Hello,

We fit out exhibits, and one of our customers, a children's museum, is opening a gallery of inventions by young children. One of them is a tabletop machine that gives a high five: you press a button and an arm with a hand swings forward to meet yours. We need one machine, and no more will follow.

It will stand loose on a plinth 750 x 400 mm that we can't drill. It has to travel in a crate with 500 mm of height inside, and one person carries it, so 6 kg at most. The hand is a life-size child's right hand, 125 mm from wrist to longest fingertip.

The palm should come forward at least 100 mm, arrive within 2 s of the press and move at 1 m/s or more, so that it feels like a real clap. Our safety adviser allows 0.15 J in the moving arm. Children will hit back: reckon with a steady push of 10 N on the palm and a slap that throws the hand back at 3 m/s. Neither may damage it or tip it over. If something blocks the drive, it must give up within half a second. Expect 200 high fives a day for six months, indoors, with a host standing by.

Visitors should be able to see from the sides how it works. The electronics should be visible too, but out of reach of small fingers. It should show a greeting of two short lines, and museum staff must be able to load a new one from a laptop by a USB-B cable without opening anything.

Power comes from the site's 12 V DC adapter, 2.5 A, with a 5.5 x 2.5 mm barrel plug. Please put a main switch on the machine.

We chose you as a small digital workshop. For a single machine there can be no steel moulds or dies, and two people should be able to put it together with hand tools.

Kind regards

---

## What the slap asks

The drive has little to do; the visitors set the loads. With the palm 189 mm from the arm's pivot, a 10 N push is 1.9 N m. A 3 m/s slap gives the arm nearly 0.3 J. A return spring takes up part of that on the way, and about 0.2 J reaches a stop. Over 4° of rubber (0.07 rad) that peaks at 2 x 0.2 / 0.07 = 5.7 N m if the rubber is evenly stiff. It stiffens as it is squeezed, so I reckon with 7 N m. No small gearbox should see this.

## How to throw a hand

All three options use a 12 V gear motor of 0.5 N m at 290°/s.

| Option | Palm speed | Load on the gearbox | Verdict |
|---|---|---|---|
| Arm on the motor's shaft | 5.06 rad/s x 0.189 m = 0.96 m/s | the slap's full 7 N m | too slow, breaks |
| Crank and link, 45° swing | 0.39 x 5.06 x 0.189 = 0.37 m/s | 10 N push: 1.9 x 0.39 = 0.74 N m | a nod, and overloaded |
| Paddle cocks the arm against a spring and lets go | about 1.6 m/s | none while parked | chosen |

The arm runs on below its pivot as a tail. The paddle picks the tail up, carries it forward and lets it slip off its tip. The hand swings back, then flies forward.

## Frame and base

| Choice | Alternative | Why it loses |
|---|---|---|
| Open frame of 10 mm slotted bar | Routed plywood sides | They hide the paddle from the side |
| Two 15 mm plywood boards, 3.9 kg | 4 mm steel plate of the same area | 5.9 kg before anything stands on it |
| Base 670 mm long | Base as long as the 300 mm frame | No room for the electronics beside the frame, and about 26 N x 0.13 m = 3.4 N m falls just short of the steady push's 3.5 N m |

The pivot stands 129 mm over the deck, since the 88 mm tail swings below it and the paddle turns there too. Sloping legs, rails outside them and top bars inside them make two side frames, joined by 60 mm cross members.

## Spring and paddle

The spring has 60 coils of 0.8 mm wire, 11 mm across. Its rate is 79,000 x 0.8⁴ / (8 x 10.2³ x 60) = 0.064 N/mm. It hooks on 80 mm down the tail and works from 89 mm, at rest, to 135 mm, cocked. Coiled without initial tension, it gives up ½ x 0.064 x (68² - 22²) = 0.13 J. Part of that lifts the arm, which leaves about 0.08 J for the throw.

Net of the arm's weight, cocking takes about 0.1 N m at the pivot. That is 1.3 N on the tail and, at the paddle's 44 mm reach, 0.06 N m before friction. I reckon with 0.07 N m, and the motor has 0.5 N m. A current limit of 0.65 A on the shield holds it there, which is 11 N at the tip.

The paddle is printed, but a D-shaped bore in PETG would see about 60 MPa at the edge of the shaft's flat, more than it stands. So a brass hub sits in a pocket. The paddle parks pointing down, clear of the tail.

## Pivot and stops

A 5.94 mm steel pin runs in a 6 mm bronze bush 13 mm long. That play is 0.06 / 13 x 266 = 1.2 mm to either side at the fingertip. The bush is pressed into a milled block on the bar's rear face, and its ends carry two plates.

The block's tongue and heel strike rubber wedges flat, on a steel bar 23 mm under the pivot. The arm swings 48° between first touches. The paddle cocks it to 3.4° short of the rear pad. A slap puts about 210 N on that pad. The arm bar then sees 7000 N mm / 100 mm³ = 70 MPa, well within 6063-T6.

## Pieces and how they are made

One machine rules out steel moulds, so shapes come from sawn stock, flat sheet and prints.

| Pieces | Material | Process and what it asks |
|---|---|---|
| Deck, under board | plywood | routed from both faces; the controls' bay is half in each |
| Rails, legs, top bars, cross members, arm bar | aluminium 6063-T6 | sawn, anodised; bolts slide in slots, so no drilling; only the tail is milled |
| Foot, knee and corner brackets, panel, stop bar | stainless steel 304 | laser-cut, flat |
| Cheeks, pivot plates | stainless steel 304 | laser-cut; pivot holes reamed |
| Motor bracket | stainless steel 304 | laser-cut, both tabs bent in one stroke |
| Pivot block | aluminium 6061-T6 | milled; bore and outline in one set-up |
| Pivot pin | alloy steel 42CrMo4 | turned, hardened, ground |
| Bush; spacers; spring post | phosphor bronze; acetal; brass C360 | turned |
| Paddle hub | brass C360 | sawn, reamed, tapped |
| Spring; stop pads | spring steel; natural rubber | coiled; cut from strip |
| Paddle, rail clamps, switch holder, USB tunnel | PETG | printed, with layers laid along the load |
| Hand, wrist sleeve | PLA | printed upright; the hollow palm has a pitched roof, so no support |
| Cover | PETG | clear sheet formed over a drafted block |
| Motor shield | FR4 | etched and assembled |

Bought: gear motor, controller, 16 x 2 display, breadboard, trimmer, home switch, panel controls, key rings and fasteners.

## Wires and controls

Socket, main switch and start button sit on a panel in the base's left side. One lead runs from there to the shield under the cover. Two wires go to the motor and none up the arm. A roller switch under the paddle ends each turn. A 20 mm hole in the cover passes the USB plug. The controller's socket stands 24 mm behind it, since the shield's wires bend in that room, and the bare hole would let a finger in among them. So a printed tunnel leads from the hole to the socket and leaves no gap wider than 5 mm beside it.

## Putting it together

Each side frame is built flat, so that a driver reaches its nuts. The drive, pin, stop bar and arm go on the far side, and the near side closes them in. The finished frame slides along the deck until the paddle trips the home switch, then four clamps hold it. The USB tunnel is glued to the deck in front of the controller's socket. The cover goes on last.

## Check against the brief

| Target | Verdict |
|---|---|
| Plinth 750 x 400 | met: 674 x about 287 over the button |
| Height 500 | met: 428 at the top of the swing |
| 6 kg | met: 4.6 kg, estimated; about 0.2 m² of 2 mm PETG for the guard adds 0.5 kg |
| Hand 125 mm | met: a right hand, drawn 125 mm from wrist to middle fingertip |
| Palm forward 100 mm | met: about 120 mm |
| Within 2 s | met: about 207° at 290°/s plus the throw, 0.9 s |
| 1 m/s | about 1.6 m/s estimated; to be tested |
| 0.15 J | met: the spring gives up 0.13 J in all |
| 10 N push | met: 3.5 N m against about 13 N m to tip it backward, 5.4 N m sideways; the arm bar sees 1900 N mm / 100 mm³ = 19 MPa |
| 3 m/s slap | to be tested: under 80 MPa in arm bar, pin and stop bar, and 7 N m won't tip it, but pads, the hand's glued socket and sliding on the plinth are unproven, and a slap that meets the hand already drawn back hits the pad harder |
| Blocked drive stops in 0.5 s | controller is to cut it after 0.1 s over 0.4 A; to be tested |
| 36,000 high fives | spring loops at about 480 MPa, low for the wire; pads, glue and motor to be tested |
| Mechanism and electronics visible | met: the frame is open at the sides, and the cover is clear |
| Electronics out of reach | missed: the tunnel keeps fingers off the rest of what lies under the cover, but its way for the plug, 13 x 12 mm, lets a small finger touch the USB socket's mouth, and the motor's tags and the home switch stand outside the cover; nothing there is above 12 V. Before release the guard described below must take in the tags and the switch, and the plug's way needs a sprung shutter that gives way only when two opposite corners are pressed at once, as the plug does and a small fingertip can't |
| Greeting, USB loading | display and USB access are there; the controller's program is to be tested |
| 12 V, 2.5 A, main switch | met: 0.75 A at most |
| No steel moulds, hand tools | met: pieces are cut, turned, bent, coiled, etched, printed or formed over a block, and joined with drivers, spanners, a vice, glue, a soldering iron and a stapler |

I see three weak spots, and accept only the last. The open frame can pinch a finger at the paddle or the stops, and a host standing by can't prevent that. Before release a clear guard must be added round the frame and drive, with a slot for the arm that leaves room for a finger at both ends of the swing and is kept shut by a shield on the arm. The model doesn't have the guard and the shield yet. Still to be worked out are room for the guard's front wall, as the cover's rim and the front legs stand 0.3 mm apart, the motor wires' way through it, and a shield that clears the frame through the whole swing and doesn't slow the throw too much. Anyone who pulls the hand forward while the paddle is under the tail loads the gearbox: at 10 N by up to 1.9 / 0.062 x 0.035 = 1.1 N m, where the paddle's round top bears on the tail 62 mm from the pivot, and that is about twice its rated torque. That stays open until a slipping clutch between shaft and paddle is worked out. And the cover is stapled, so a repair under it means pulling six staples.

design.py (build123d, millimetres) builds the pieces and their assembly, and ends with product, the parts list, where each made piece names the folder of its shop programs. Its other words: bodies: what moves as one, the first standing still; joins: how the copies of a body hold; joints: a tree, each at 0 in the pose drawn; stops: copies that meet at the end of a range; followers: pushed along until they touch; springs: their two ends; cables: drawn only; order: each copy with the way it comes from, and how far; show: about six seconds of the product at work; slack: loose by nature, but captive; yearly: how many are made in a year; spec: the ratings, loads, sizes and flows of such a product; drives: what moves each axis; tools: tool points with their payload. Part 1 of 3:

FILE: design.py
"""High five machine. A gear motor's paddle cocks the arm against a spring and lets it go, so that the hand flies forward.
x runs across the base, y from its front to its rear, z up. Side 1 is the right one (+x), side -1 carries the motor."""

import functools
import math

from build123d import *


# Base: two boards of birch plywood
DECK_W, DECK_L, PLY = 280, 670, 15
LEDGE = 2  # the under board stands out by this all round
FOOT_D, FOOT_H, FOOT_SEAT, FOOT_RECESS = 12, 3.5, 13, 0.5  # rubber feet, which keep the boards 3 off the table
FOOT_PITCH = (240, 630)
BASE_SCREW_D, BASE_SCREW_L, BASE_PILOT, BASE_PILOT_DEPTH = 4, 25, 2.8, 11.5  # from below
BASE_SCREW_PITCH, BASE_SCREW_HOLE, BASE_SCREW_SINK = (200, 280), 4.2, 0.5
UNDER_Z = FOOT_H - FOOT_RECESS
DECK_Z = UNDER_Z + 2 * PLY
BAY_Y, BAY_L, BAY_W, BAY_DEPTH, BAY_R = -94, 82, 48, 11, 6  # room for the controls, half in each board
LEAD_X, LEAD_Y, LEAD_SLOT_L, LEAD_SLOT_W = -128, -61, 15, 5  # the lead dives into the bay by a slot that its tie can't pass
PILOT_DEPTH = 11

# Slotted bar: MakerBeam 10 x 10, with T-slots for M3 square-head bolts
BAR, BAR_R, BAR_BORE = 10, 0.6, 2.5
SLOT_MOUTH, SLOT_LIP, SLOT_W, SLOT_SIDE, SLOT_DEPTH = 3.2, 1, 5.7, 0.4, 2.5
BOLT_D, BOLT_L, LONG_BOLT_L, BOLT_HEAD, BOLT_HEAD_H = 3, 6, 12, 5.4, 1.2
NUT_AF, NUT_H, WASHER_D, WASHER_T = 5.5, 2.4, 7, 0.5  # every M3 thread is set with threadlocker

# Frame: rails outside the legs, top bars inside them, a bracket between each pair
FRAME_X = 9  # frame and motor together stand in the middle of the deck
RAIL_L, FRONT_LEG_L, REAR_LEG_L, TOP_L, CROSS_L = 300, 150, 140, 100, 60
RAIL_Y, TOP_Y, TOP_HEIGHT = -61, 47, 104  # front ends; top bar above the rail
FRONT_Y, FRONT_ANGLE, FRONT_START, FRONT_CROSS = -69, 41, 4, 67.5  # leg's line meets the rail's; along that line to the foot and the cross member
REAR_Y, REAR_ANGLE, REAR_START, REAR_CROSS = 243, 45, -1.5, 70
SHEET, STRAP, PITCH, HOLE, CORNER_R = 1.5, 9.5, 10, 3.4, 1.5  # flat stainless brackets
THICK_SHEET, BEND_R = 2, 2  # cheeks and motor bracket
FRONT_FOOT_HOLE, REAR_FOOT_HOLE, FOOT_NOSE = 21, 16, 6  # first hole and blunt end, from where the two lines meet
KNEE_HOLE = 14
LEG_X = (CROSS_L + BAR) / 2
RAIL_X, TOP_X = LEG_X + BAR + SHEET, LEG_X - BAR - SHEET
RAIL_Z = DECK_Z + BAR / 2
TOP_Z = RAIL_Z + TOP_HEIGHT

# Rail clamps
CLAMP_Y = (-22, 189)
CLAMP_W, CLAMP_FOOT, CLAMP_FOOT_H, CLAMP_H, CLAMP_BACK, CLAMP_R = 11, 16, 10, 16, 5.5, 1
CLAMP_KEY, CLAMP_KEY_H = 2.6, 1.2  # rib in the rail's slot
CLAMP_RELIEF, CLAMP_HEEL = 0.4, 2  # it stands on its heel, so that the screw draws the hook onto the rail
CLAMP_SCREW_X, CLAMP_BORE, CLAMP_BORE_DEPTH = 10.5, 6.6, 1
CLAMP_SCREW_D, CLAMP_SCREW_L, CLAMP_PILOT = 3, 20, 2.1

# Arm and its pivot
PIVOT_Y, PIVOT_Z, LEAN = 101, 162, 31  # LEAN: behind upright
ARM_L, ARM_OFFSET, TAIL = 252, 10, 88  # the bar runs in front of the pivot, and on below it as a tail
TAIL_SLANT, TAIL_R = 25, 3  # the tail's nose, which rides on the paddle
PLATE_EYE, PLATE_BACK, PLATE_LOW = 7.5, 8, 17  # from the pivot: up the arm, behind it, down it
PIN_D, PIN_PLAY, PIN_END_L, PIN_RELIEF_D, PIN_RELIEF_W = 6, 0.06, 6.5, 2.3, 1  # the nuts clamp the cheeks to its shoulders
SPIGOT_D, SPIGOT_PLAY, SPIGOT_L = 4, 0.03, 1.6  # the pin's ends, in reamed holes of the cheeks
BUSH_D, BUSH_PRESS, BUSH_SLIP = 8, 0.04, 8.1  # pressed into the pivot block; its ends carry the plates
PIVOT_SPACER_D, SPACER_SLIP, END_PLAY = 9, 6.2, 0.4  # spacers centre the arm, with this play on each side
LEAD_IN = 0.3
CLEVIS_W = 2 * TOP_X - BAR  # over both cheeks
CHEEK_EYE, CHEEK_FRONT, CHEEK_LOW, CHEEK_SHOULDER, CHEEK_SPARE = 5.5, -18, -24, -8, (-7, -8)  # from the pivot
CHEEK_BACK, CHEEK_WAIST, CHEEK_BOLTS = 21, (8, -15), (-13.5, 16.5)  # its rear foot lies behind the top bar
PIN_L, BUSH_L = CLEVIS_W - 2 * THICK_SHEET, BAR + 2 * SHEET
PIVOT_SPACER_L = (PIN_L - BUSH_L) / 2 - END_PLAY

# Stops: a bar under the pivot has a wedge of 70 Shore A rubber on each face, which the pivot block's tongue and heel strike flat.
# A throw (0.08 J) squeezes the front one by 15 %, at 125 N; a slap of 3 m/s (0.2 J) the rear one by 23 %, at 210 N.
SWING_FORWARD, SWING_BACK = 10, 38  # to the first touch
STOP_T, STOP_H, STOP_FROM, STOP_PLAY, STOP_RIM = 4, 8, 23, 0.2, 3  # its ends sit in slots of the cheeks; the spring passes under it
PAD_W, PAD_H, PAD_SLANT = 9, 15, 15
BLOCK_W, BLOCK_TOE, BLOCK_REACH, TONGUE_T, HEEL_T, HEEL_ROOT = 9.5, 14, 41, 2, 5, 22  # between the plates, on the arm's rear face
BLOCK_BOLT, LUG_H, GUSSET, GUSSET_L = 13, 7.5, 6.5, 10  # its toe and a bolt in the rear slot carry the stops' moment into the bar
BLOCK_INSIDE_R, BLOCK_EDGE_R = 2.5, 0.5
ARM_REAR = ARM_OFFSET - BAR / 2
STRIKE = ARM_REAR - TONGUE_T  # the striking faces pass the pivot at this distance
STOP_LEAN = LEAN - SWING_FORWARD - PAD_SLANT
HEEL_ANGLE = SWING_FORWARD + SWING_BACK + 2 * PAD_SLANT  # from the tongue

# Spring and its rings
HOOK_REACH, HOOK_X = 80, 11.5  # the long bolt, down the tail from the pivot; the spring's loop, beside the arm's middle
POST_D, POST_NECK, POST_NECK_L, POST_BORE = 11, 8.5, 1.2, 3.2  # the loop, 9.4 inside, is shut in between the post and a washer
POST_WASHER_BORE, POST_WASHER_T = 3.7, 0.8
SPRING_D, SPRING_WIRE, SPRING_COILS, SPRING_FREE = 11, 0.8, 60, 67
SPRING_POST_L = HOOK_X - BAR / 2 + POST_NECK_L / 2
RING_D, RING_WIRE, RING_T, RING_THICK, RING_STEP = 25, 2, 1.4, 2.84, 40
RING_X, RING_TWIST = 8, -40

# Gear motor: 37 mm spur gearbox, six M3 on a circle of 31, 6 mm D shaft
MOTOR_X, MOTOR_ALONG, MOTOR_BEHIND, MOTOR_CLOCK = -10.5, 117.5, 24, -135  # its face; on the front leg; the shaft's way from its middle
GEARBOX_D, GEARBOX_L, CAN_D, CAN_L, MOTOR_RING = 37, 24, 34.5, 30.8, 31
TAG_PITCH, TAG_L, TAG_TURN = 22, 6, 45
SHAFT_OFF, SHAFT_D, SHAFT_FLAT, SHAFT_L, SHAFT_FLAT_L, BOSS_D, BOSS_H = 7, 6, 5.5, 21, 12, 12, 6
SHAFT_PLAY = 0.03  # in the hub's reamed bore
MOTOR_SCREWS, MOTOR_SCREW_L = (-60, 60, 120), 5  # degrees from the shaft; a washer keeps each one 0.5 short of the 3 mm that the gearbox allows
TAB_PITCH, TAB_W, BOSS_HOLE, SPARE_HOLE, SPARE_HOLES = 28, 10, 12.6, 2.5, (4, 12)
PADDLE_HALF, PADDLE_W = 5.5, 11  # with a wall round the hub
PADDLE_REACH, PADDLE_TIP_ANGLE, PADDLE_TIP_R, PADDLE_CHIN = 44, 20, 2, 9.5
RAMP_ANGLE, RAMP_BEHIND, RAMP_L, RAMP_R = 70, 14, 20, 3  # the ramp picks the tail up at any friction under 0.9 (0.8 with the arm 2 degrees past its stop)
HUB_L, HUB_W, HUB_T, HUB_PLAY = 12, 8, 9, 0.3  # brass hub in a pocket of the paddle
SET_SCREW_L = 8  # bears on the shaft's flat, and its outer end stands in the paddle

# Home switch under the paddle, behind the near front leg: a subminiature microswitch with a roller lever
HOME_TILT, HOME_ROLLER_AT = 23, (7, 14.4)  # the paddle's tip presses the roller down from 16.8 to here; it trips at 14.8, and its travel ends at 14
HOME_L, HOME_H, HOME_T, HOME_BELOW, HOME_PITCH, HOME_HOLE = 19.8, 10.2, 6.4, 2.9, 9.5, 2.35
HOME_HINGE, HOME_PLUNGER_X, HOME_PLUNGER_D = (-8.6, 7.6), -2.5, 2
LEVER_L, LEVER_W, LEVER_T, LEVER_LIFT, LEVER_SWING, ROLLER_D, ROLLER_RISE = 16, 3.6, 0.3, 12.5, 10.5, 4.8, 3.4
HOME_TAGS, HOME_TAG = (-8, 0.8, 8), (0.5, 6.4, 3.2)  # common, normally open, normally closed
HOLDER_W, HOLDER_H, HOLDER_POST, HOLDER_FOOT, HOLDER_FOOT_H = 7, 11, 15, 31, 3
HOLDER_SCREWS, HOLDER_HOLE, HOLDER_PILOT, HOME_SCREW_D, HOME_SCREW_L = (-20, -27), 2.6, 1.8, 2.2, 13
WELL_W, WELL_L, WELL_AHEAD = 8, 28, 2  # slot through the deck for its tags
DUCT_W, DUCT_DEPTH, DUCT_END = 6, 4, -109  # its wires run in a groove under the deck, and come up under the controller
PARK_COAST = 10  # the braked paddle stops this far past the switch, well clear of the tail

# Hand: u across the palm to the thumb, v to its back, w up from the wrist
HAND_AT, HAND_TURN = (15, 173.5, 295), 15
SOCKET, SLEEVE, SLEEVE_L = 10.4, 12.3, 28
SOCKET_RISE = 2.5  # pitches the socket's roof, so that it needs no support
PALM = [  # w, from u, to u, palm side v, back v, hollow of the palm, ball of the thumb, slope of the section
    (0, -19, 18, -12, 13, 0, 0, 0),
    (6, -27, 20, -14, 13, 1, 2, 0),
    (14, -31, 22, -15, 13, 3, 6, 0),
    (25, -33, 25, -14, 12, 5, 10, 0),
    (37, -34, 28, -12, 12, 5, 12, 2),
    (48, -35, 28, -10, 11, 3, 8, 7),
    (58, -35, 26, -9.5, 9.5, 1, 1, 14),
    (65, -34, 26, -8, 8, 0, 0, 18),
    (70, -33, 25, -6, 6, 0, 0, 19),
    (73, -30, 22, -2.5, 2.5, 0, 0, 19),
]
DIGITS = [  # from the root inside the palm to the tip: u, v, w, radius
    [(-24, 0, 44, 4), (-28, 0, 58, 6.5), (-33, -1, 75, 5.5), (-36, -6, 93, 4.5)],
    [(-11, 0, 54, 5), (-13, 0, 70, 7), (-16, -1, 89, 6), (-21, -6, 116, 5)],
    [(4, 0, 58, 5), (4, 0, 75, 7.5), (2, -1, 96, 6.5), (-3, -6, 125, 5)],
    [(16, 0, 60, 5), (18, 0, 78, 7), (19, -1, 97, 6.5), (17, -6, 123, 5)],
    [(11, -4, 18, 4), (16, -7, 29, 8), (20, -10, 43, 9.5), (25, -13, 58, 7.5), (28, -15, 75, 6.5), (33, -15, 92, 4)],
]
PALM_STEP, DIGIT_STEP = 4, 2  # between lofted sections
CREASES = [  # three across the palm and one at the wrist: u, w
    [(-25, 56), (-17, 62), (-7, 67)],
    [(-25, 52), (-13, 58), (0, 62)],
    [(-25, 48), (-14, 52), (-3, 56)],
    [(4, 6), (11, 7), (18, 6)],
]
CREASE_R, CREASE_DEPTH, CREASE_STEP = 1, 0.5, 2
PALM_WALL, CAVITY_FLOOR, CAVITY_COVE, CAVITY_EAVES = 2.5, 20, 2, 48  # the palm is hollow
CAVITY_RIDGE = (60, -30, 21, -0.7, 0.7, 0, 0, 14)  # top of a roof that needs no support

# Cover, with its rim stapled to the deck
COVER_Y, COVER_W, COVER_L, COVER_H, COVER_DRAFT = -150, 120, 156, 42, 12
COVER_WALL, COVER_CORNER, COVER_EDGE, COVER_ROOT = 0.8, 16, 5, 2
RIM_W, RIM_FRONT, RIM_REAR = 150, -244, -69.6
STAPLE_X, STAPLE_Y, STAPLE_PITCH = 70, -157, 63
STAPLE_CROWN, STAPLE_LEG, STAPLE_T, STAPLE_W = 11.4, 8, 0.6, 0.75
STAPLE_HOLE = 1.2  # keeps the rim from cracking
COVER_HOLE = 8  # for lead, motor wires and trimmer
USB_HOLE = 20  # passes a USB-B plug to the controller
LEAD_HOLE, WIRE_HOLE = (-103.5, 43), (42, 56)  # y and z in the left wall; x and z in the rear wall
GROMMET_D, GROMMET_BORE, GROMMET_GROOVE, GROMMET_FLANGE = 12, 5, 1, 1.8

# Controller and shield: Arduino Uno R3 outline, holes and headers, from the corner at its power socket
GRID, PCB, SOCKET_H, POST, POST_HOLE = 2.54, 1.6, 8.5, 0.64, 1
POST_GRIP = 0.04  # sprung contacts are this much closer than a post is wide
UNO_AT, UNO_L, UNO_W, UNO_HOLE = (36, -79.5), 68.6, 53.3, 3.2
UNO_HOLES = [(14, 2.5), (66, 7.6), (66, 35.6), (15.2, 50.8)]
USB_Y, USB_Z = 38.1, 6  # its USB socket's mouth
TUNNEL_FROM, TUNNEL_L, TUNNEL_W, TUNNEL_H, TUNNEL_WALL = 6.6, 20, 13, 12, 1.2  # leads a USB-B plug from the cover's hole to the socket, and keeps fingers from the rest
HEADERS = [(27.94, 2.54, 8), (50.8, 2.54, 6), (45.72, 50.8, 8), (18.8, 50.8, 10)]  # first pin, and pins
SPACER_D, SPACER_BORE, SPACER_H = 6, 3.2, 6
UNO_SCREW_D, UNO_SCREW_L, UNO_PILOT = 2.2, 16, 1.6
SHIELD_FROM, SHIELD_R, SHIELD_GAP, PLUG_DEPTH = 13, 2, 2.5, 6.4
FIELD_AT, FIELD = (53.34, 7.62), (6, 15)  # spare holes
TERMINAL_X, TERMINAL_PITCH, TERMINAL_H, TERMINAL_HOLE = 18.5, 3.5, 3, 1.2
MOTOR_TERMINAL_Y, LEAD_TERMINAL_Y, HOME_TERMINAL_Y = 11, 24, 36.5
CAPACITOR_LEADS, CAPACITOR_HOLE = [(42.6, 11.5), (46.1, 11.5)], 0.8
UNO_Z = DECK_Z + SPACER_H
SHIELD_Z = UNO_Z + PCB + SOCKET_H + SHIELD_GAP

# Breadboard of 300 points, 1602 display and contrast trimmer
BREAD_AT, BREAD_L, BREAD_W, BREAD_H, BREAD_COLUMNS = (4.5, -155), 82.5, 35, 8.5, 30
BREAD_ROW, BREAD_ROWS = 3.81, 5  # first row, from its middle; holes in a strip
LCD_L, LCD_W, LCD_HOLES, LCD_HOLE, LCD_PINS, LCD_PIN_1 = 80, 36, (75, 31), 2.5, 16, (-32, 15.5)
BEZEL_L, BEZEL_W, BEZEL_H, VIEW_L, VIEW_W = 71.3, 24.3, 7.6, 64.5, 16
LCD_COLUMN, LCD_ROW, TRIMMER_COLUMN, TRIMMER_ROW = 2, -4, 22, 1
TRIMMER_W, TRIMMER_H, KNOB_D, KNOB_H = 9.5, 5, 5, 17

# Wiring
LEAD_D, LEAD_BEND, CORE_D, MOTOR_WIRE_D, JUMPER_D = 4, 13.5, 1.3, 1.6, 1.2
SHRINK_D, SHRINK_L, SHRINK_GAP, SHRINK_TURN = 2.4, 18, 4, 55  # black sleeve on the red motor wire, just before its tag
TIE_W, TIE_T, TIE_HEAD = 2.5, 1, (5, 4.7, 3.6)  # ties behind the grommets and under the slot take a pull on the wires

# Panel in the left side of the base
PANEL_L, PANEL_H, PANEL_SCREW_PITCH, NOTCH_L = 104, 26, (94, 15), 116
PANEL_SCREW_D, PANEL_SCREW_L, PANEL_PILOT = 2.9, 13, 2.1
JACK_AT, SWITCH_AT, BUTTON_AT = 16, -5, -26  # along y from its middle
BARREL_D, BARREL_HOLE, PANEL_NUT_AF, SWITCH_HOLE = 12, 12.2, 14, 15
NUT_SEAT, SOCKET_NUT_H, BUTTON_NUT_H = 2, 4.3, 3  # each nut stands this far behind its own origin
JACK_L, JACK_FLATS, JACK_TAG_PITCH, JACK_TAG = 14, 11, 4, (2.2, 0.4, 4.5)
BUTTON_THREAD_L, BUTTON_L, BUTTON_TAB_PITCH, BUTTON_TAB = 12, 18, 5, (0.5, 2.2, 5)
SWITCH_L, SWITCH_TAB_PITCH, SWITCH_TAB = 12, 7, (4.8, 0.8, 7)
BUTTON_TRAVEL, ROCKER_TIP = 1.5, 10

ON_FLOOR = (Align.CENTER, Align.CENTER, Align.MIN)
HANGING = (Align.CENTER, Align.CENTER, Align.MAX)
SIDES = (1, -1)
ACROSS, REARWARD, UP = Vector(1, 0, 0), Vector(0, 1, 0), Vector(0, 0, 1)


def polar(radius, angle):
    return Vector(radius, 0).rotate(Axis.Z, angle)


def way(angle):
    """A direction in the side view, rising by this angle toward the rear."""
    return REARWARD.rotate(Axis.X, angle)


def place(origin, x_dir, z_dir):
    return Plane(origin=origin, x_dir=x_dir, z_dir=z_dir).location


class Legs:
    """A pair of legs. rise: along them; out: away from the frame; inward: along the rails."""

    def __init__(self, y, angle, start, cross, foot_hole, sense):
        self.start, self.cross, self.foot_hole = start, cross, foot_hole
        self.root, self.inward = Vector(FRAME_X, y, RAIL_Z), REARWARD * sense
        self.rise = way(90 - sense * (90 - angle))
        self.out = way(90 + sense * angle)
        self.knee = TOP_HEIGHT / self.rise.Z

    def at(self, along, x=0):
        return self.root + self.rise * along + ACROSS * x


FRONT = Legs(FRONT_Y, FRONT_ANGLE, FRONT_START, FRONT_CROSS, FRONT_FOOT_HOLE, 1)
REAR = Legs(REAR_Y, REAR_ANGLE, REAR_START, REAR_CROSS, REAR_FOOT_HOLE, -1)
PIVOT = Vector(FRAME_X, PIVOT_Y, PIVOT_Z)
ARM_UP, ARM_FRONT = way(90 - LEAN), way(180 - LEAN)


def on_arm(along, x=0):
    return PIVOT + ARM_FRONT * ARM_OFFSET + ARM_UP * along + ACROSS * x


# The paddle stands with its ramp against the tail's nose
MOTOR_AT = FRONT.at(MOTOR_ALONG, MOTOR_X - FRAME_X) - FRONT.out * MOTOR_BEHIND
SHAFT_WAY = FRONT.rise.rotate(Axis.X, MOTOR_CLOCK)
SHAFT_AT = MOTOR_AT + SHAFT_WAY * SHAFT_OFF
TAIL_RISE = math.tan(math.radians(TAIL_SLANT))
NOSE = on_arm(-TAIL + (BAR - TAIL_R) * TAIL_RISE + TAIL_R / math.cos(math.radians(TAIL_SLANT))) - ARM_FRONT * (BAR / 2 - TAIL_R)
TO_NOSE = Vector(NOSE.Y - SHAFT_AT.Y, NOSE.Z - SHAFT_AT.Z)
PADDLE_ANGLE = math.degrees(math.atan2(TO_NOSE.Y, TO_NOSE.X) - math.asin((TAIL_R - RAMP_BEHIND) / TO_NOSE.length)) - RAMP_ANGLE
FLAT_AT, SET_SCREW_WAY = SHAFT_FLAT - SHAFT_D / 2, way(PADDLE_ANGLE)

# The paddle's tip runs over the home switch's roller
HOME_ALONG, HOME_UP = way(-HOME_TILT), way(90 - HOME_TILT)
HOME_AT = SHAFT_AT + ACROSS * (SHAFT_L - HUB_T + PADDLE_W / 2) - HOME_ALONG * HOME_ROLLER_AT[0] - HOME_UP * (PADDLE_REACH + HOME_ROLLER_AT[1])
HOME_PLACE = place(HOME_AT - ACROSS * HOME_T / 2, HOME_ALONG, ACROSS)
HOME_HOLES = [HOME_AT + HOME_ALONG * end * HOME_PITCH / 2 for end in SIDES]
HOLDER_AT = Vector(HOME_AT.X + HOME_T / 2, HOME_AT.Y, DECK_Z)
HOLDER_PILOTS = [(HOLDER_AT.X + HOLDER_W / 2, HOLDER_AT.Y + y) for y in HOLDER_SCREWS]
WELL_AT, DUCT_HOLE = (HOME_AT.X, HOME_AT.Y - WELL_AHEAD), (HOME_AT.X, DUCT_END)
PARK = 270 - HOME_TILT + PARK_COAST - PADDLE_ANGLE - PADDLE_TIP_ANGLE

# The spring pulls from its post through two rings to the rear cross member
RING_IN = RING_D / 2 - RING_WIRE
REAR_RING = REAR.at(REAR_CROSS, RING_X) - REARWARD * (RING_IN - (BAR / 2 - BAR_R) * math.sqrt(2) - BAR_R)
FRONT_RING = REAR_RING - REARWARD * (2 * RING_IN - RING_WIRE / 2)
HOOK = on_arm(-HOOK_REACH, HOOK_X)
SPRING_WAY = (FRONT_RING - REARWARD * RING_D / 2 - HOOK).normalized()
SPRING_FROM = HOOK + SPRING_WAY * (POST_D / 2)
SPRING_TO = FRONT_RING - REARWARD * RING_D / 2
SPRING_L = (SPRING_TO - SPRING_FROM).length

ARM_PLACE = place(on_arm(-TAIL), ACROSS, ARM_UP)
HAND_PLACE = Location(HAND_AT, (0, 0, HAND_TURN))
PALM_AT = (HAND_PLACE * Pos(-5, -7, 45)).position
WRIST = (HAND_AT[2] - on_arm(0).Z) / ARM_UP.Z  # along the arm to the hand's underside
UNO_PLACE = Location((*UNO_AT, UNO_Z), (0, 0, 180))
SHIELD_PLACE = Location((*UNO_AT, SHIELD_Z), (0, 0, 180))
PANEL_PLACE = place((-DECK_W / 2, BAY_Y, UNDER_Z + PLY), REARWARD, -ACROSS)
HEADER_PINS = [(x + GRID * k, y) for x, y, pins in HEADERS for k in range(pins)]
CLAMP_SCREWS = [(FRAME_X + side * (RAIL_X + BAR / 2 + CLAMP_SCREW_X), y) for side in SIDES for y in CLAMP_Y]
UNO_SCREWS = [(UNO_AT[0] - x, UNO_AT[1] - y) for x, y in UNO_HOLES]
BASE_SCREWS = [(side * BASE_SCREW_PITCH[0] / 2, k * BASE_SCREW_PITCH[1]) for side in SIDES for k in (-1, 0, 1)]
FEET = [(side * FOOT_PITCH[0] / 2, end * FOOT_PITCH[1] / 2) for side in SIDES for end in SIDES]
PANEL_PILOTS = [(-DECK_W / 2, BAY_Y + end * PANEL_SCREW_PITCH[0] / 2, PLY / 2) for end in SIDES]
STAPLES = [(FRAME_X + side * STAPLE_X, STAPLE_Y + k * STAPLE_PITCH) for side in SIDES for k in (-1, 0, 1)]


def bread_hole(column, row):
    """A hole of the breadboard. Rows 1 to 5 are a strip of its rear half, -1 to -5 one of its front half."""
    return Vector(GRID * (column - (BREAD_COLUMNS - 1) / 2), math.copysign(BREAD_ROW + GRID * (abs(row) - 1), row), BREAD_H)


BREAD_PLACE = Location((*BREAD_AT, DECK_Z))
LCD_HEADER_AT = BREAD_PLACE.position + bread_hole(LCD_COLUMN, LCD_ROW)
LCD_AT = LCD_HEADER_AT + Vector(-LCD_PIN_1[0], -LCD_PIN_1[1], GRID + PCB)
TRIMMER_AT = BREAD_PLACE.position + bread_hole(TRIMMER_COLUMN, TRIMMER_ROW) - Vector(0, GRID)


def seat(point, normal, slot):
    """Where a slot bolt leaves its bar: on the face over this point of the bar's axis, z outward, x along the slot."""
    return Plane(origin=point + normal * (BAR / 2), x_dir=slot, z_dir=normal)


SEATS = {}  # (bar, bracket, side): its bolts
for side in SIDES:
    outward = ACROSS * side
    for end, legs in (("front", FRONT), ("rear", REAR)):
        SEATS[f"{end} leg", "foot", side] = [seat(legs.at(legs.foot_hole + k, side * LEG_X), outward, legs.rise) for k in (0, PITCH)]
        SEATS[f"{end} leg", "knee", side] = [seat(legs.at(legs.knee - KNEE_HOLE - k, side * LEG_X), -outward, legs.rise) for k in (PITCH, 0)]
        SEATS[f"{end} leg", "corner", side] = [seat(legs.at(legs.cross - k, side * LEG_X), legs.out, legs.rise) for k in (PITCH, 0)]
        SEATS[f"{end} cross", "corner", side] = [seat(legs.at(legs.cross, side * (LEG_X - 2 * PITCH)), legs.out, ACROSS)]
        SEATS["rail", f"{end} foot", side] = [seat(legs.root + outward * RAIL_X + legs.inward * (legs.foot_hole + k), -outward, REARWARD) for k in (0, PITCH)]
        SEATS["top bar", f"{end} knee", side] = [seat(legs.at(legs.knee, side * TOP_X), outward, REARWARD)]
    SEATS["top bar", "cheek", side] = [seat(Vector(FRAME_X + side * TOP_X, PIVOT_Y + y, TOP_Z), -outward, REARWARD) for y in CHEEK_BOLTS]
    SEATS["arm", "plate", side] = [seat(on_arm(k), outward, ARM_UP) for k in (0, PITCH)]
SEATS["front leg", "motor", -1] = [seat(FRONT.at(MOTOR_ALONG + k * TAB_PITCH / 2, -LEG_X), FRONT.out, FRONT.rise) for k in (-1, 1)]
ALL_SEATS = [plane for planes in SEATS.values() for plane in planes]
NUT_SEATS = [plane.offset(THICK_SHEET if bracket in ("cheek", "motor") else SHEET) for (_, bracket, _), planes in SEATS.items() for plane in planes]
HOOK_SEAT, BLOCK_SEAT = seat(on_arm(-HOOK_REACH), ACROSS, ARM_UP), seat(on_arm(-BLOCK_BOLT), -ARM_FRONT, ARM_UP)


# ---------------------------------------------------------------- base

def drilled(diameter, depth):
    """A blind hole down -z that ends in the drill's point."""
    with BuildPart(mode=Mode.PRIVATE) as hole:
        with BuildSketch(Plane.XZ):
            Polygon((0, 0), (0, -depth - 0.3 * diameter), (diameter / 2, -depth), (diameter / 2, 0), align=None)
        revolve(axis=Axis.Z)
    return hole.part


def bay_outline():
    with BuildSketch() as bay:
        with Locations((-DECK_W / 2, BAY_Y)):
            RectangleRounded(2 * BAY_W, BAY_L, BAY_R)
    return bay.sketch


def under_board_outline():
    with BuildSketch() as outline:
        Rectangle(DECK_W + 2 * LEDGE, DECK_L + 2 * LEDGE)
        with Locations((-DECK_W / 2, BAY_Y)):
            RectangleRounded(4 * BAY_R, NOTCH_L, BAY_R, align=(Align.MAX, Align.CENTER), mode=Mode.SUBTRACT)  # lets the panel lie flat
    return outline.sketch


def make_under_board():
    with BuildPart() as board:
        extrude(under_board_outline(), PLY)
        extrude(Plane.XY.offset(PLY) * bay_outline(), -BAY_DEPTH, mode=Mode.SUBTRACT)
        with Locations(*FEET):
            Cylinder(FOOT_SEAT / 2, FOOT_RECESS, align=ON_FLOOR, mode=Mode.SUBTRACT)
        with Locations(*[Location((x, y, 0), (180, 0, 0)) for x, y in BASE_SCREWS]):
            CounterSinkHole(BASE_SCREW_HOLE / 2, BASE_SCREW_D + BASE_SCREW_SINK, PLY, 90)
        pilot = drilled(PANEL_PILOT, PANEL_SCREW_L)
        with Locations(*[Location(at, (0, -90, 0)) for at in PANEL_PILOTS]):
            add(pilot, mode=Mode.SUBTRACT)
    return board.part


def deck_outline():
    with BuildSketch() as outline:
        Rectangle(DECK_W, DECK_L)
    return outline.sketch


def make_deck():
    with BuildPart() as deck:
        extrude(deck_outline(), PLY)
        extrude(bay_outline(), BAY_DEPTH, mode=Mode.SUBTRACT)
        with BuildSketch(Plane.XY.offset(PLY)):
            with Locations((LEAD_X, LEAD_Y)):
                SlotOverall(LEAD_SLOT_L, LEAD_SLOT_W)
            with Locations(WELL_AT):
                SlotOverall(WELL_L, WELL_W, rotation=90)
            with Locations(DUCT_HOLE):
                Circle(DUCT_W / 2)
        extrude(amount=-PLY, mode=Mode.SUBTRACT)
        with BuildSketch():
            SlotCenterPoint((Vector(WELL_AT) + Vector(DUCT_HOLE)) / 2, DUCT_HOLE, DUCT_W)
        extrude(amount=DUCT_DEPTH, mode=Mode.SUBTRACT)
        for pilot, places in (
            (drilled(CLAMP_PILOT, PILOT_DEPTH), [Location((x, y, PLY)) for x, y in CLAMP_SCREWS]),
            (drilled(UNO_PILOT, PILOT_DEPTH), [Location((x, y, PLY)) for x, y in UNO_SCREWS + HOLDER_PILOTS]),
            (drilled(BASE_PILOT, BASE_PILOT_DEPTH), [Location((x, y, 0), (180, 0, 0)) for x, y in BASE_SCREWS]),
            (drilled(PANEL_PILOT, PANEL_SCREW_L), [Location(at, (0, -90, 0)) for at in PANEL_PILOTS]),
        ):
            with Locations(*places):
                add(pilot, mode=Mode.SUBTRACT)
    return deck.part


def panel_outline():
    with BuildSketch() as panel:
        RectangleRounded(PANEL_L, PANEL_H, 2 * CORNER_R)
        with GridLocations(*PANEL_SCREW_PITCH, 2, 2):
            Circle(HOLE / 2, mode=Mode.SUBTRACT)
        with Locations((JACK_AT, 0), (BUTTON_AT, 0)):
            Circle(BARREL_HOLE / 2, mode=Mode.SUBTRACT)
        with Locations(*[(JACK_AT, side * (BARREL_HOLE + 1 + JACK_FLATS - BARREL_D) / 2) for side in SIDES]):
            Rectangle(BARREL_HOLE, 1)  # the socket's two flats
        with Locations((SWITCH_AT, 0)):
            Circle(SWITCH_HOLE / 2, mode=Mode.SUBTRACT)
    return panel.sketch


def plate(outline, thickness=SHEET):
    with BuildPart() as part:
        extrude(outline, thickness, dir=UP)
    return part.part


def make_panel():
    return plate(panel_outline())


# ---------------------------------------------------------------- frame

@functools.cache
def bar_section():
    under_lip, floor = BAR / 2 - SLOT_LIP, BAR / 2 - SLOT_DEPTH
    half = [(BAR / 2, SLOT_MOUTH / 2), (under_lip, SLOT_MOUTH / 2), (under_lip, SLOT_W / 2), (under_lip - SLOT_SIDE, SLOT_W / 2),
            (floor, SLOT_W / 2 - (under_lip - SLOT_SIDE - floor))]
    with BuildSketch() as section:
        RectangleRounded(BAR, BAR, BAR_R)
        with PolarLocations(0, 4):
            Polygon(*half, *[(x, -y) for x, y in half[::-1]], align=None, mode=Mode.SUBTRACT)
        Circle(BAR_BORE / 2, mode=Mode.SUBTRACT)
    return section.sketch


def bar(length):
    with BuildPart() as part:
        extrude(bar_section(), length)
    return part.part


def make_rail():
    return bar(RAIL_L)


def make_front_leg():
    return bar(FRONT_LEG_L)


def make_rear_leg():
    return bar(REAR_LEG_L)


def make_top_bar():
    return bar(TOP_L)


def make_cross_member():
    return bar(CROSS_L)


def foot_outline(angle, first_hole):
    """A V whose arms lie along a leg and its rail; x halves the angle."""
    half, length = angle / 2, first_hole + PITCH + STRAP / 2
    edge = polar(STRAP / 2, half + 90)
    nose = edge + polar((FOOT_NOSE - edge.X) / math.cos(math.radians(half)), half)
    arm = [polar(length, half) - edge, polar(length, half) + edge, nose]
    with BuildSketch() as bracket:
        Polygon((STRAP / 2 / math.sin(math.radians(half)), 0), *[(p.X, p.Y) for p in arm], *[(p.X, -p.Y) for p in arm[::-1]], align=None)
        fillet(bracket.vertices(), CORNER_R)
        with Locations(*[polar(first_hole + k, side * half) for side in SIDES for k in (0, PITCH)]):
            Circle(HOLE / 2, mode=Mode.SUBTRACT)
    return bracket.sketch


def ell_outline(first_hole):
    """An L with a hole in its corner, two along x and one along y."""
    edge, long, short = STRAP / 2, first_hole + PITCH + STRAP / 2, PITCH + STRAP / 2
    with BuildSketch() as bracket:
        Polygon((-edge, -edge), (long, -edge), (long, edge), (edge, edge), (edge, short), (-edge, short), align=None)
        fillet(bracket.vertices(), CORNER_R)
        with Locations((0, 0), (first_hole, 0), (first_hole + PITCH, 0), (0, PITCH)):
            Circle(HOLE / 2, mode=Mode.SUBTRACT)
    return bracket.sketch


def make_front_foot_bracket():
    return plate(foot_outline(FRONT_ANGLE, FRONT_FOOT_HOLE))


def make_rear_foot_bracket():
    return plate(foot_outline(REAR_ANGLE, REAR_FOOT_HOLE))


def make_knee_bracket():
    return plate(ell_outline(KNEE_HOLE))


def make_corner_bracket():
    return plate(ell_outline(PITCH))


def make_rail_clamp():
    """The origin is at the foot of the rail's outer face."""
    key = -BAR / 2
    with BuildPart() as clamp:
        with BuildSketch(Plane.XZ) as side:
            Polygon((0, 0), (CLAMP_FOOT, 0), (CLAMP_FOOT, CLAMP_FOOT_H), (CLAMP_BACK, CLAMP_FOOT_H), (CLAMP_BACK, CLAMP_H), (-BAR, CLAMP_H), (-BAR, BAR), (0, BAR), align=None)
            fillet(side.vertices().filter_by(lambda v: v.Y > BAR), CLAMP_R)
            with Locations((key, BAR)):
                Rectangle(CLAMP_KEY, 2 * CLAMP_KEY_H)
            Rectangle(CLAMP_FOOT - CLAMP_HEEL, CLAMP_RELIEF, align=Align.MIN, mode=Mode.SUBTRACT)
        extrude(amount=CLAMP_W / 2, both=True)
        with Locations((CLAMP_SCREW_X, 0, CLAMP_FOOT_H)):
            Cylinder(CLAMP_BORE / 2, 2 * CLAMP_BORE_DEPTH, mode=Mode.SUBTRACT)
        with Locations((CLAMP_SCREW_X, 0, CLAMP_FOOT_H - CLAMP_BORE_DEPTH)):
            CounterSinkHole(HOLE / 2, CLAMP_SCREW_D, CLAMP_FOOT_H, 90)
    return clamp.part


# ---------------------------------------------------------------- pivot and arm

def cheek_outline(pin_hole=SPIGOT_D):
    """A cheek of the clevis in the side view, from the pivot. Its ear holds the stop bar."""
    rear, front = Vector(CHEEK_WAIST), Vector(CHEEK_FRONT, CHEEK_SHOULDER)
    touch = [(p.normalized() * CHEEK_EYE).rotate(Axis.Z, turn * math.degrees(math.acos(CHEEK_EYE / p.length))) for p, turn in ((rear, 1), (front, -1))]
    with BuildSketch() as cheek:
        with BuildLine():
            Polyline(touch[1], front, (CHEEK_FRONT, CHEEK_LOW), (CHEEK_BACK, CHEEK_LOW), (CHEEK_BACK, rear.Y), rear, touch[0])
            ThreePointArc(touch[0], (0, CHEEK_EYE), touch[1])
        make_face()
        fillet(cheek.vertices().filter_by(lambda v: v.Y < -CHEEK_EYE), CORNER_R)
        with Locations(Rot(0, 0, -STOP_LEAN) * Pos(0, -STOP_FROM - STOP_H / 2)):
            RectangleRounded(STOP_T + 2 * STOP_RIM, STOP_H + 2 * STOP_RIM, STOP_RIM)
            Rectangle(STOP_T + STOP_PLAY, STOP_H + STOP_PLAY, mode=Mode.SUBTRACT)
        Circle(pin_hole / 2, mode=Mode.SUBTRACT)
        with Locations(CHEEK_SPARE):
            Circle(SPARE_HOLE / 2, mode=Mode.SUBTRACT)
        with Locations(*[(y, TOP_Z - PIVOT_Z) for y in CHEEK_BOLTS]):
            Circle(HOLE / 2, mode=Mode.SUBTRACT)
    return cheek.sketch


def make_cheek():
    return plate(cheek_outline(), THICK_SHEET)


def stop_bar_outline():
    """A T whose stem backs the pads; y runs down from its upper edge. The top bars shut its ends in."""
    with BuildSketch() as outline:
        Rectangle(CLEVIS_W - STOP_PLAY, STOP_H, align=(Align.CENTER, Align.MIN))
        Rectangle(PAD_W, PAD_H, align=(Align.CENTER, Align.MIN))
        fillet(outline.vertices().filter_by(lambda v: abs(v.X) < PAD_W and 0 < v.Y < PAD_H), CORNER_R)
        chamfer(outline.vertices().filter_by(lambda v: abs(v.X) > PAD_W), 2 * LEAD_IN)
    return outline.sketch


def make_stop_bar():
    return plate(stop_bar_outline(), STOP_T)


def pad_thickness(down):
    """Of a stop pad, this far below its upper edge."""
    slant = math.radians(PAD_SLANT)
    return (STOP_FROM + down) * math.tan(slant) + STRIKE / math.cos(slant) - STOP_T / 2


def make_stop_pad():
    with BuildPart() as pad:
        with BuildSketch(Plane.YZ):
            Polygon((0, 0), (PAD_H, 0), (PAD_H, pad_thickness(PAD_H)), (0, pad_thickness(0)), align=None)
        extrude(amount=PAD_W / 2, both=True)
    return pad.part


def make_pivot_pin():
    shoulder, journal, spigot = PIN_L / 2, (PIN_D - PIN_PLAY) / 2, (SPIGOT_D - SPIGOT_PLAY) / 2
    neck, end = shoulder + SPIGOT_L, shoulder + PIN_END_L
    half = [(0, end), (BOLT_D / 2 - LEAD_IN, end), (BOLT_D / 2, end - LEAD_IN), (BOLT_D / 2, neck + PIN_RELIEF_W), (PIN_RELIEF_D / 2, neck + PIN_RELIEF_W),
            (PIN_RELIEF_D / 2, neck), (spigot - LEAD_IN, neck), (spigot, neck - LEAD_IN), (spigot, shoulder), (journal - LEAD_IN, shoulder), (journal, shoulder - LEAD_IN)]
    with BuildPart() as pin:
        with BuildSketch(Plane.XZ):
            Polygon(*[(r, -z) for r, z in half], *half[::-1], align=None)
        revolve(axis=Axis.Z)
    return pin.part


def make_pivot_bush():
    with BuildPart() as bush:
        Cylinder((BUSH_D + BUSH_PRESS) / 2, BUSH_L)
        chamfer(bush.edges().filter_by(GeomType.CIRCLE), LEAD_IN)
        Hole(PIN_D / 2)
    return bush.part


def make_pivot_spacer():
    with BuildPart() as spacer:
        Cylinder(PIVOT_SPACER_D / 2, PIVOT_SPACER_L, align=ON_FLOOR)
        chamfer(spacer.edges().filter_by(GeomType.CIRCLE), LEAD_IN)
        Hole(SPACER_SLIP / 2)
    return spacer.part


def pivot_plate_outline(seat_d=BUSH_SLIP):
    """The origin is the pivot; x runs up the arm, y toward its front."""
    near, far, end = ARM_OFFSET - STRAP / 2, ARM_OFFSET + STRAP / 2, PITCH + STRAP / 2
    with BuildSketch() as outline:
        Polygon((end, near), (end, far), (-PLATE_EYE, far), (-PLATE_EYE, near), (-PLATE_LOW, near), (-PLATE_LOW, -PLATE_BACK), (PLATE_EYE, -PLATE_BACK), (PLATE_EYE, near), align=None)
        fillet(outline.vertices(), CORNER_R)
        Circle(seat_d / 2, mode=Mode.SUBTRACT)
        with Locations((0, ARM_OFFSET), (PITCH, ARM_OFFSET), (-BLOCK_BOLT, -PLATE_BACK / 2)):
            Circle(HOLE / 2, mode=Mode.SUBTRACT)
    return outline.sketch


def make_pivot_plate():
    return plate(pivot_plate_outline())


def block_corners():
    """Toe, tongue, the bolt's lug and the heel, on the pivot plate's axes."""
    heel, back, lug = polar(1, 180 + HEEL_ANGLE), polar(1, 270 + HEEL_ANGLE), ARM_REAR - LUG_H
    tip = heel * BLOCK_REACH + back * STRIKE
    return [Vector(p) for p in ((BLOCK_TOE, STRIKE), (BLOCK_TOE, ARM_REAR), (-BLOCK_REACH, ARM_REAR), (-BLOCK_REACH, STRIKE), (-PLATE_LOW, STRIKE), (-PLATE_LOW, lug), (-GUSSET, lug),
                                (-GUSSET, -GUSSET_L), heel * HEEL_ROOT + back * STRIKE, tip, tip + back * HEEL_T, (PLATE_EYE, 0))]


def block_outline():
    corners = block_corners()
    hollow = [b for a, b, c in zip(corners[-1:] + corners, corners, corners[1:] + corners) if (b - a).cross(c - b).Z < 0]
    with BuildSketch() as outline:
        Polygon(*corners, align=None)
        for places, radius in ((hollow, BLOCK_INSIDE_R), ([p for p in corners if p not in hollow], BLOCK_EDGE_R)):
            fillet(outline.vertices().filter_by(lambda v: Vector(v) in places), radius)
    return outline.sketch


def make_pivot_block():
    with BuildPart() as block:
        extrude(block_outline(), BLOCK_W / 2, both=True)
        with Locations((0, 0, BLOCK_W / 2)):
            CounterSinkHole(BUSH_D / 2, BUSH_D / 2 + LEAD_IN, BLOCK_W, 90)
        with Locations(Location((-BLOCK_BOLT, ARM_REAR), (-90, 0, 0))):
            Hole(HOLE / 2, LUG_H)
    return block.part


def make_spring_post():
    with BuildPart() as post:
        Cylinder(POST_D / 2, SPRING_POST_L - POST_NECK_L, align=ON_FLOOR)
        Cylinder(POST_NECK / 2, SPRING_POST_L, align=ON_FLOOR)
        Hole(POST_BORE / 2)
    return post.part


def arm_outline():
    """The arm in the side view: x toward its rear face, y up from the tail."""
    with BuildSketch() as side:
        Polygon((-BAR / 2, 0), (BAR / 2, BAR * TAIL_RISE), (BAR / 2, ARM_L), (-BAR / 2, ARM_L), align=None)
        fillet(side.vertices().sort_by(Axis.Y)[:2], TAIL_R)
    return side.sketch


def make_arm_bar():
    with BuildPart() as arm:
        extrude(bar_section(), ARM_L)
        extrude(Plane.YZ * arm_outline(), BAR, both=True, mode=Mode.INTERSECT)
    return arm.part


def make_wrist_sleeve():
    """Its top is slanted to lie under the hand."""
    with BuildPart() as sleeve:
        with BuildSketch():
            RectangleRounded(SLEEVE, SLEEVE, CORNER_R)
            Rectangle(SOCKET, SOCKET, mode=Mode.SUBTRACT)
        extrude(amount=SLEEVE_L + SLEEVE)
        split(bisect_by=Plane(origin=(0, 0, SLEEVE_L), z_dir=UP.rotate(Axis.X, LEAN)), keep=Keep.BOTTOM)
    return sleeve.part


def even(rows, step):
    """Rows at even steps, on curves through the given ones that never overshoot them."""
    gaps = [math.dist(a[:4], b[:4]) for a, b in zip(rows, rows[1:])]
    rates = [[(q - p) / gap for p, q in zip(a, b)] for a, b, gap in zip(rows, rows[1:], gaps)]
    slopes = [rates[0], *([2 * p * q / (p + q) if p * q > 0 else 0 for p, q in zip(a, b)] for a, b in zip(rates, rates[1:])), rates[-1]]
    count, out = round(sum(gaps) / step), []
    for i in range(count + 1):
        run, k = i * sum(gaps) / count, 0
        while k < len(gaps) - 1 and run > gaps[k]:
            run, k = run - gaps[k], k + 1
        t, gap = run / gaps[k], gaps[k]
        out.append([(1 + 2 * t) * (1 - t) ** 2 * a + t * (1 - t) ** 2 * gap * p + t * t * (3 - 2 * t) * b + t * t * (t - 1) * gap * q
                    for a, b, p, q in zip(rows[k], rows[k + 1], slopes[k], slopes[k + 1])])
    return out


def palm_section(w, u0, u1, v0, v1, hollow, ball, slope, wall=0):
    """A full oval, dented in the middle of the palm and swollen under the thumb; with a wall, the cavity inside it."""
    points, count = [], 20
    for k in range(count):
        c, s = (round(f(2 * math.pi * k / count), 9) for f in (math.cos, math.sin))
        across, deep = (t * (1.15 - 0.15 * t * t) for t in (c, s))
        u = (u0 + u1) / 2 + (u1 - u0) / 2 * across
        v = (v0 + v1) / 2 + (v1 - v0) / 2 * deep
        if s < 0:
            v += hollow * math.exp(-((across + 0.15) / 0.4) ** 2) - ball * math.exp(-((across - 0.65) / 0.4) ** 2) * -deep
        points.append(Vector(u, v, w + (u - (u0 + u1) / 2) * math.tan(math.radians(slope))))
    normal = UP.rotate(Axis.Y, -slope)
    points = [p + normal.cross(b - a).normalized() * wall for a, p, b in zip(points[-1:] + points, points, points[1:] + points)]
    return Face(Wire(Edge.make_spline(points, periodic=True, parameters=list(range(count + 1)))))


def digit_sections(joints):
    """Level circles along a finger, the last of which round off its tip."""
    *rows, (u, v, w, r) = joints
    rows += [(u, v, w - r * (1 - math.sin(t)), r * math.cos(t)) for t in map(math.radians, (0, 25, 50, 75))]
    return [Face(Wire.make_circle(r, Plane(origin=at, x_dir=REARWARD, z_dir=UP))) for *at, r in even(rows, DIGIT_STEP)]


def crease_sections(palm, line):
    """Circles along a line on the palm, which dip into it and run out at both ends."""
    rows, sections = even(line, CREASE_STEP), []
    for k, (u, w) in enumerate(rows):
        skin, normal = min(palm.find_intersection_points(Axis((u, 0, w), REARWARD)), key=lambda hit: hit[0].Y)
        depth = CREASE_DEPTH if 0 < k < len(rows) - 1 else -CREASE_DEPTH
        sections.append(Face(Wire.make_circle(CREASE_R, Plane(origin=skin + normal * (CREASE_R - depth), x_dir=REARWARD, z_dir=ACROSS))))
    return sections


@functools.cache
def make_hand():
    rows = even(PALM, PALM_STEP)
    floor, *inner = [(*row, PALM_WALL) for row in rows if CAVITY_FLOOR < row[0] < CAVITY_EAVES]
    cavity = [(*floor[:-1], PALM_WALL + CAVITY_COVE), *inner[:-1], *even([inner[-1], (*CAVITY_RIDGE, 0)], PALM_STEP)]
    with BuildPart() as hand:
        palm = loft([palm_section(*row) for row in rows])
        for joints in DIGITS:
            loft(digit_sections(joints))
        for line in CREASES:
            loft(crease_sections(palm, line), mode=Mode.SUBTRACT)
        loft([palm_section(*row) for row in cavity], mode=Mode.SUBTRACT)
        with BuildSketch(Plane(HAND_PLACE.inverse() * ARM_PLACE * Pos(0, 0, ARM_L) * Plane.YZ.location)):
            Polygon((-SOCKET / 2, -SLEEVE_L), (SOCKET / 2, -SLEEVE_L), (SOCKET / 2, 0), (-SOCKET / 2, SOCKET_RISE), align=None)
        extrude(amount=SOCKET / 2, both=True, mode=Mode.SUBTRACT)
    return hand.part


def make_spring():
    with BuildPart() as spring:
        Cylinder(SPRING_D / 2, SPRING_L, align=ON_FLOOR)
        Hole(SPRING_D / 2 - SPRING_WIRE)
    return spring.part


# ---------------------------------------------------------------- drive

TAB_Y = MOTOR_BEHIND + BAR / 2  # from the motor's middle to the leg's front face
TAB_BOLT = MOTOR_X - (FRAME_X - LEG_X)  # from the motor's face to the leg's middle
TAB_L = TAB_BOLT + PITCH + STRAP / 2
MOTOR_HOLES = [polar(MOTOR_RING / 2, MOTOR_CLOCK + turn) for turn in MOTOR_SCREWS]


def motor_face_outline():
    """The bracket's face up to where its tabs bend: x along the leg, y toward its front, from the motor's middle."""
    low, notch = (Align.CENTER, Align.MIN), TAB_PITCH - TAB_W
    with BuildSketch() as face:
        Circle((TAB_PITCH + TAB_W) / 2)
        Rectangle(TAB_PITCH + TAB_W, TAB_Y - BEND_R, align=low)
        Circle(notch / 2, mode=Mode.SUBTRACT)
        Rectangle(notch, TAB_Y, align=low, mode=Mode.SUBTRACT)
        with Locations(polar(SHAFT_OFF, MOTOR_CLOCK)):
            Circle(BOSS_HOLE / 2, mode=Mode.SUBTRACT)
        with Locations(*MOTOR_HOLES):
            Circle(HOLE / 2, mode=Mode.SUBTRACT)
        with Locations(*[(TAB_PITCH / 2, y) for y in SPARE_HOLES]):
            Circle(SPARE_HOLE / 2, mode=Mode.SUBTRACT)
    return face.sketch


def tabs_outline():
    """Both tabs: y runs from the motor's face to their ends."""
    with BuildSketch() as tabs:
        with GridLocations(TAB_PITCH, 0, 2, 1):
            with Locations((0, BEND_R)):
                Rectangle(TAB_W, TAB_L - BEND_R, align=(Align.CENTER, Align.MIN))
        fillet(tabs.vertices().group_by(Axis.Y)[-1], CORNER_R)
        with Locations((0, TAB_BOLT + PITCH / 2)):
            with GridLocations(TAB_PITCH, PITCH, 2, 2):
                Circle(HOLE / 2, mode=Mode.SUBTRACT)
    return tabs.sketch


def make_motor_bracket():
    outer = BEND_R + THICK_SHEET
    with BuildPart() as bracket:
        extrude(motor_face_outline(), THICK_SHEET)
        with BuildSketch(*[Plane.YZ.offset(side * TAB_PITCH / 2) for side in SIDES]):
            with Locations((TAB_Y - BEND_R, -BEND_R)):
                Circle(outer)
                Circle(BEND_R, mode=Mode.SUBTRACT)
                Rectangle(outer, outer, align=Align.MIN, mode=Mode.INTERSECT)
        extrude(amount=TAB_W / 2, both=True)
        extrude(Plane(origin=(0, TAB_Y, 0), x_dir=ACROSS, z_dir=REARWARD) * tabs_outline(), THICK_SHEET, dir=REARWARD)
    return bracket.part

def paddle_outline():
    """It turns toward +y. The ramp picks the tail up, its round top and then the tip push it on, and the tip lets it go."""
    half, along, face = PADDLE_HALF, polar(1, RAMP_ANGLE), polar(1, RAMP_ANGLE + 90)
    foot, chin = Vector((RAMP_BEHIND + half * along.X) / along.Y, half), Vector(PADDLE_CHIN, -half)
    top, tip = foot + along * RAMP_L - face * RAMP_R, polar(PADDLE_REACH - PADDLE_TIP_R, PADDLE_TIP_ANGLE)
    outer, under = (math.degrees(math.atan2(run.Y, run.X) + turn * math.acos(drop / run.length))  # where the straight edges touch the arcs
                    for run, drop, turn in ((tip - top, RAMP_R - PADDLE_TIP_R, 1), (tip - chin, -PADDLE_TIP_R, -1)))
    with BuildSketch() as side:
        with BuildLine():
            Polyline(top + face * RAMP_R, foot, (-half, half), (-half, -half), chin, tip + polar(PADDLE_TIP_R, under))
            CenterArc(tip, PADDLE_TIP_R, under, outer - under)
            Line(tip + polar(PADDLE_TIP_R, outer), top + polar(RAMP_R, outer))
            CenterArc(top, RAMP_R, outer, RAMP_ANGLE + 90 - outer)
        make_face()
        fillet(side.vertices().filter_by(lambda v: abs(v.Y) < half + 0.01), CORNER_R)
    return side.sketch


HUB_MIDDLE = (HUB_L - HUB_W) / 2  # from the shaft, toward the paddle's tip
SET_SCREW_PLANE = Plane(origin=(HUB_MIDDLE + HUB_L / 2, 0, HUB_T / 2), z_dir=ACROSS)


def make_paddle():
    """The origin is on the shaft, at the paddle's inner face."""
    with BuildPart() as paddle:
        extrude(paddle_outline(), PADDLE_W, dir=UP)
        with Locations((HUB_MIDDLE, 0)):
            Box(HUB_L + HUB_PLAY, HUB_W + HUB_PLAY, HUB_T, align=ON_FLOOR, mode=Mode.SUBTRACT)
        with Locations(SET_SCREW_PLANE):
            Cylinder(HOLE / 2, PADDLE_REACH / 2, align=ON_FLOOR, mode=Mode.SUBTRACT)
    return paddle.part


def make_paddle_hub():
    with BuildPart() as hub:
        with Locations((HUB_MIDDLE, 0)):
            Box(HUB_L, HUB_W, HUB_T, align=ON_FLOOR)
        with Locations(Rot(180, 0, 0)):
            CounterSinkHole(SHAFT_D / 2, SHAFT_D / 2 + LEAD_IN, HUB_T, 90)
        with Locations(SET_SCREW_PLANE):
            Hole(BOLT_D / 2, HUB_MIDDLE + HUB_L / 2)
    return hub.part


def make_switch_holder():
    """The origin is on the deck, under the middle of the face that the home switch is screwed to."""
    post = HOLDER_POST / 2
    with BuildPart() as holder:
        with BuildSketch(Plane.YZ) as side:
            Polygon((-HOLDER_FOOT, 0), (post, 0), (post, HOLDER_H), (-post, HOLDER_H), (-post, HOLDER_FOOT_H), (-HOLDER_FOOT, HOLDER_FOOT_H), align=None)
            fillet(side.vertices().filter_by(lambda v: v.Y > 0), CORNER_R)
        extrude(amount=HOLDER_W)
        with Locations(*[(HOLDER_W / 2, y) for y in HOLDER_SCREWS]):
            Hole(HOLDER_HOLE / 2)
        with Locations(*[Location(at - HOLDER_AT, (0, -90, 0)) for at in HOME_HOLES]):
            Hole(HOLDER_PILOT / 2)
    return holder.part


def make_gear_motor():
    """The origin is where the shaft leaves the gearbox's face."""
    end = -GEARBOX_L - CAN_L
    with BuildPart() as motor:
        with Locations((0, -SHAFT_OFF, 0)):
            Cylinder(GEARBOX_D / 2, 3, align=HANGING)  # front plate
            Cylinder(GEARBOX_D / 2 - 0.3, GEARBOX_L, align=HANGING)
            with Locations((0, 0, 1 - GEARBOX_L)):
                Cylinder(GEARBOX_D / 2, 1, align=HANGING)
            with Locations((0, 0, -GEARBOX_L)):
                Cylinder(CAN_D / 2, CAN_L, align=HANGING)
            with PolarLocations(MOTOR_RING / 2, 6, 30):
                Cylinder(BOLT_D / 2, 6, mode=Mode.SUBTRACT)
        fillet(motor.edges().filter_by(GeomType.CIRCLE).group_by(Axis.Z)[0], 2)
        Cylinder(BOSS_D / 2, BOSS_H, align=ON_FLOOR)
        Cylinder(SHAFT_D / 2 + 0.03, 2 * BOSS_H, mode=Mode.SUBTRACT)
        with Locations((0, -SHAFT_OFF, end)):
            Cylinder(5, 2.5, align=HANGING)  # rear bearing
            with PolarLocations(TAG_PITCH / 2, 2, TAG_TURN):
                Box(0.5, 3, TAG_L, align=HANGING)  # terminals
    return motor.part


def make_motor_shaft():
    with BuildPart() as shaft:
        with Locations((0, 0, 0.1 - BOSS_H)):
            Cylinder((SHAFT_D - SHAFT_PLAY) / 2, SHAFT_L + BOSS_H - 0.1, align=ON_FLOOR)
        chamfer(shaft.edges().group_by(Axis.Z)[-1], 0.5)
        with Locations((0, FLAT_AT, SHAFT_L - SHAFT_FLAT_L)):
            Box(SHAFT_D, SHAFT_D, SHAFT_FLAT_L, align=(Align.CENTER, Align.MIN, Align.MIN), mode=Mode.SUBTRACT)
    return shaft.part


# ---------------------------------------------------------------- cover and shield

def cover_form(wall):
    """The forming tool's shape, grown by wall: a drafted block on a plate. The origin is under the block's middle."""
    with BuildPart(mode=Mode.PRIVATE) as form:
        inset = COVER_WALL - wall
        with BuildSketch(Plane.XY.offset(wall)):
            RectangleRounded(COVER_W - 2 * inset, COVER_L - 2 * inset, COVER_CORNER - inset)
        extrude(amount=COVER_H - COVER_WALL, taper=COVER_DRAFT)
        fillet(form.edges().group_by(Axis.Z)[-1], COVER_EDGE - inset)
        with Locations((0, 0, wall)):
            Box(2 * RIM_W, 2 * RIM_W, PLY, align=HANGING)
        fillet(form.edges().filter_by(lambda e: abs(e.center().Z - wall) < 0.01 and e.center().length < RIM_W - 1), COVER_ROOT + inset)
    return form.part


def in_wall(outward, half, aside, z):
    """A place on a drafted wall of the cover, facing out."""
    draft, height = math.radians(COVER_DRAFT), z - DECK_Z
    return Plane(origin=outward * (half - (height - COVER_WALL) * math.tan(draft)) + aside + UP * height, x_dir=outward.cross(UP),
                 z_dir=outward * math.cos(draft) + UP * math.sin(draft))


COVER_PLACE = Pos(FRAME_X, COVER_Y, DECK_Z)
WALL_HOLES = [in_wall(-ACROSS, COVER_W / 2, REARWARD * (LEAD_HOLE[0] - COVER_Y), LEAD_HOLE[1]), in_wall(REARWARD, COVER_L / 2, ACROSS * (WIRE_HOLE[0] - FRAME_X), WIRE_HOLE[1])]
USB_PLANE = in_wall(ACROSS, COVER_W / 2, REARWARD * (UNO_AT[1] - USB_Y - COVER_Y), UNO_Z + PCB + USB_Z)
COVER_HOLES = [*[(plane, COVER_HOLE) for plane in (*WALL_HOLES, Plane(origin=(TRIMMER_AT.X - FRAME_X, TRIMMER_AT.Y - COVER_Y, COVER_H), z_dir=UP))], (USB_PLANE, USB_HOLE)]
COVER_HOLE_DEPTH = 2
STAPLE_HOLES = [(x - FRAME_X, y - COVER_Y + end * (STAPLE_CROWN - STAPLE_T) / 2) for x, y in STAPLES for end in SIDES]


def make_cover():
    outside, inside = cover_form(COVER_WALL), cover_form(0)
    with BuildPart() as cover:
        add(outside)
        add(inside, mode=Mode.SUBTRACT)
        with Locations((0, RIM_FRONT - COVER_Y, 0)):
            Box(RIM_W, RIM_REAR - RIM_FRONT, COVER_H, align=(Align.CENTER, Align.MIN, Align.MIN), mode=Mode.INTERSECT)
        for plane, diameter in COVER_HOLES:
            with Locations(plane):
                Hole(diameter / 2, COVER_HOLE_DEPTH)
        with Locations(*STAPLE_HOLES):
            Hole(STAPLE_HOLE / 2)
    return cover.part


FIELD_HOLES = [(FIELD_AT[0] + GRID * i, FIELD_AT[1] + GRID * k) for i in range(FIELD[0]) for k in range(FIELD[1])]
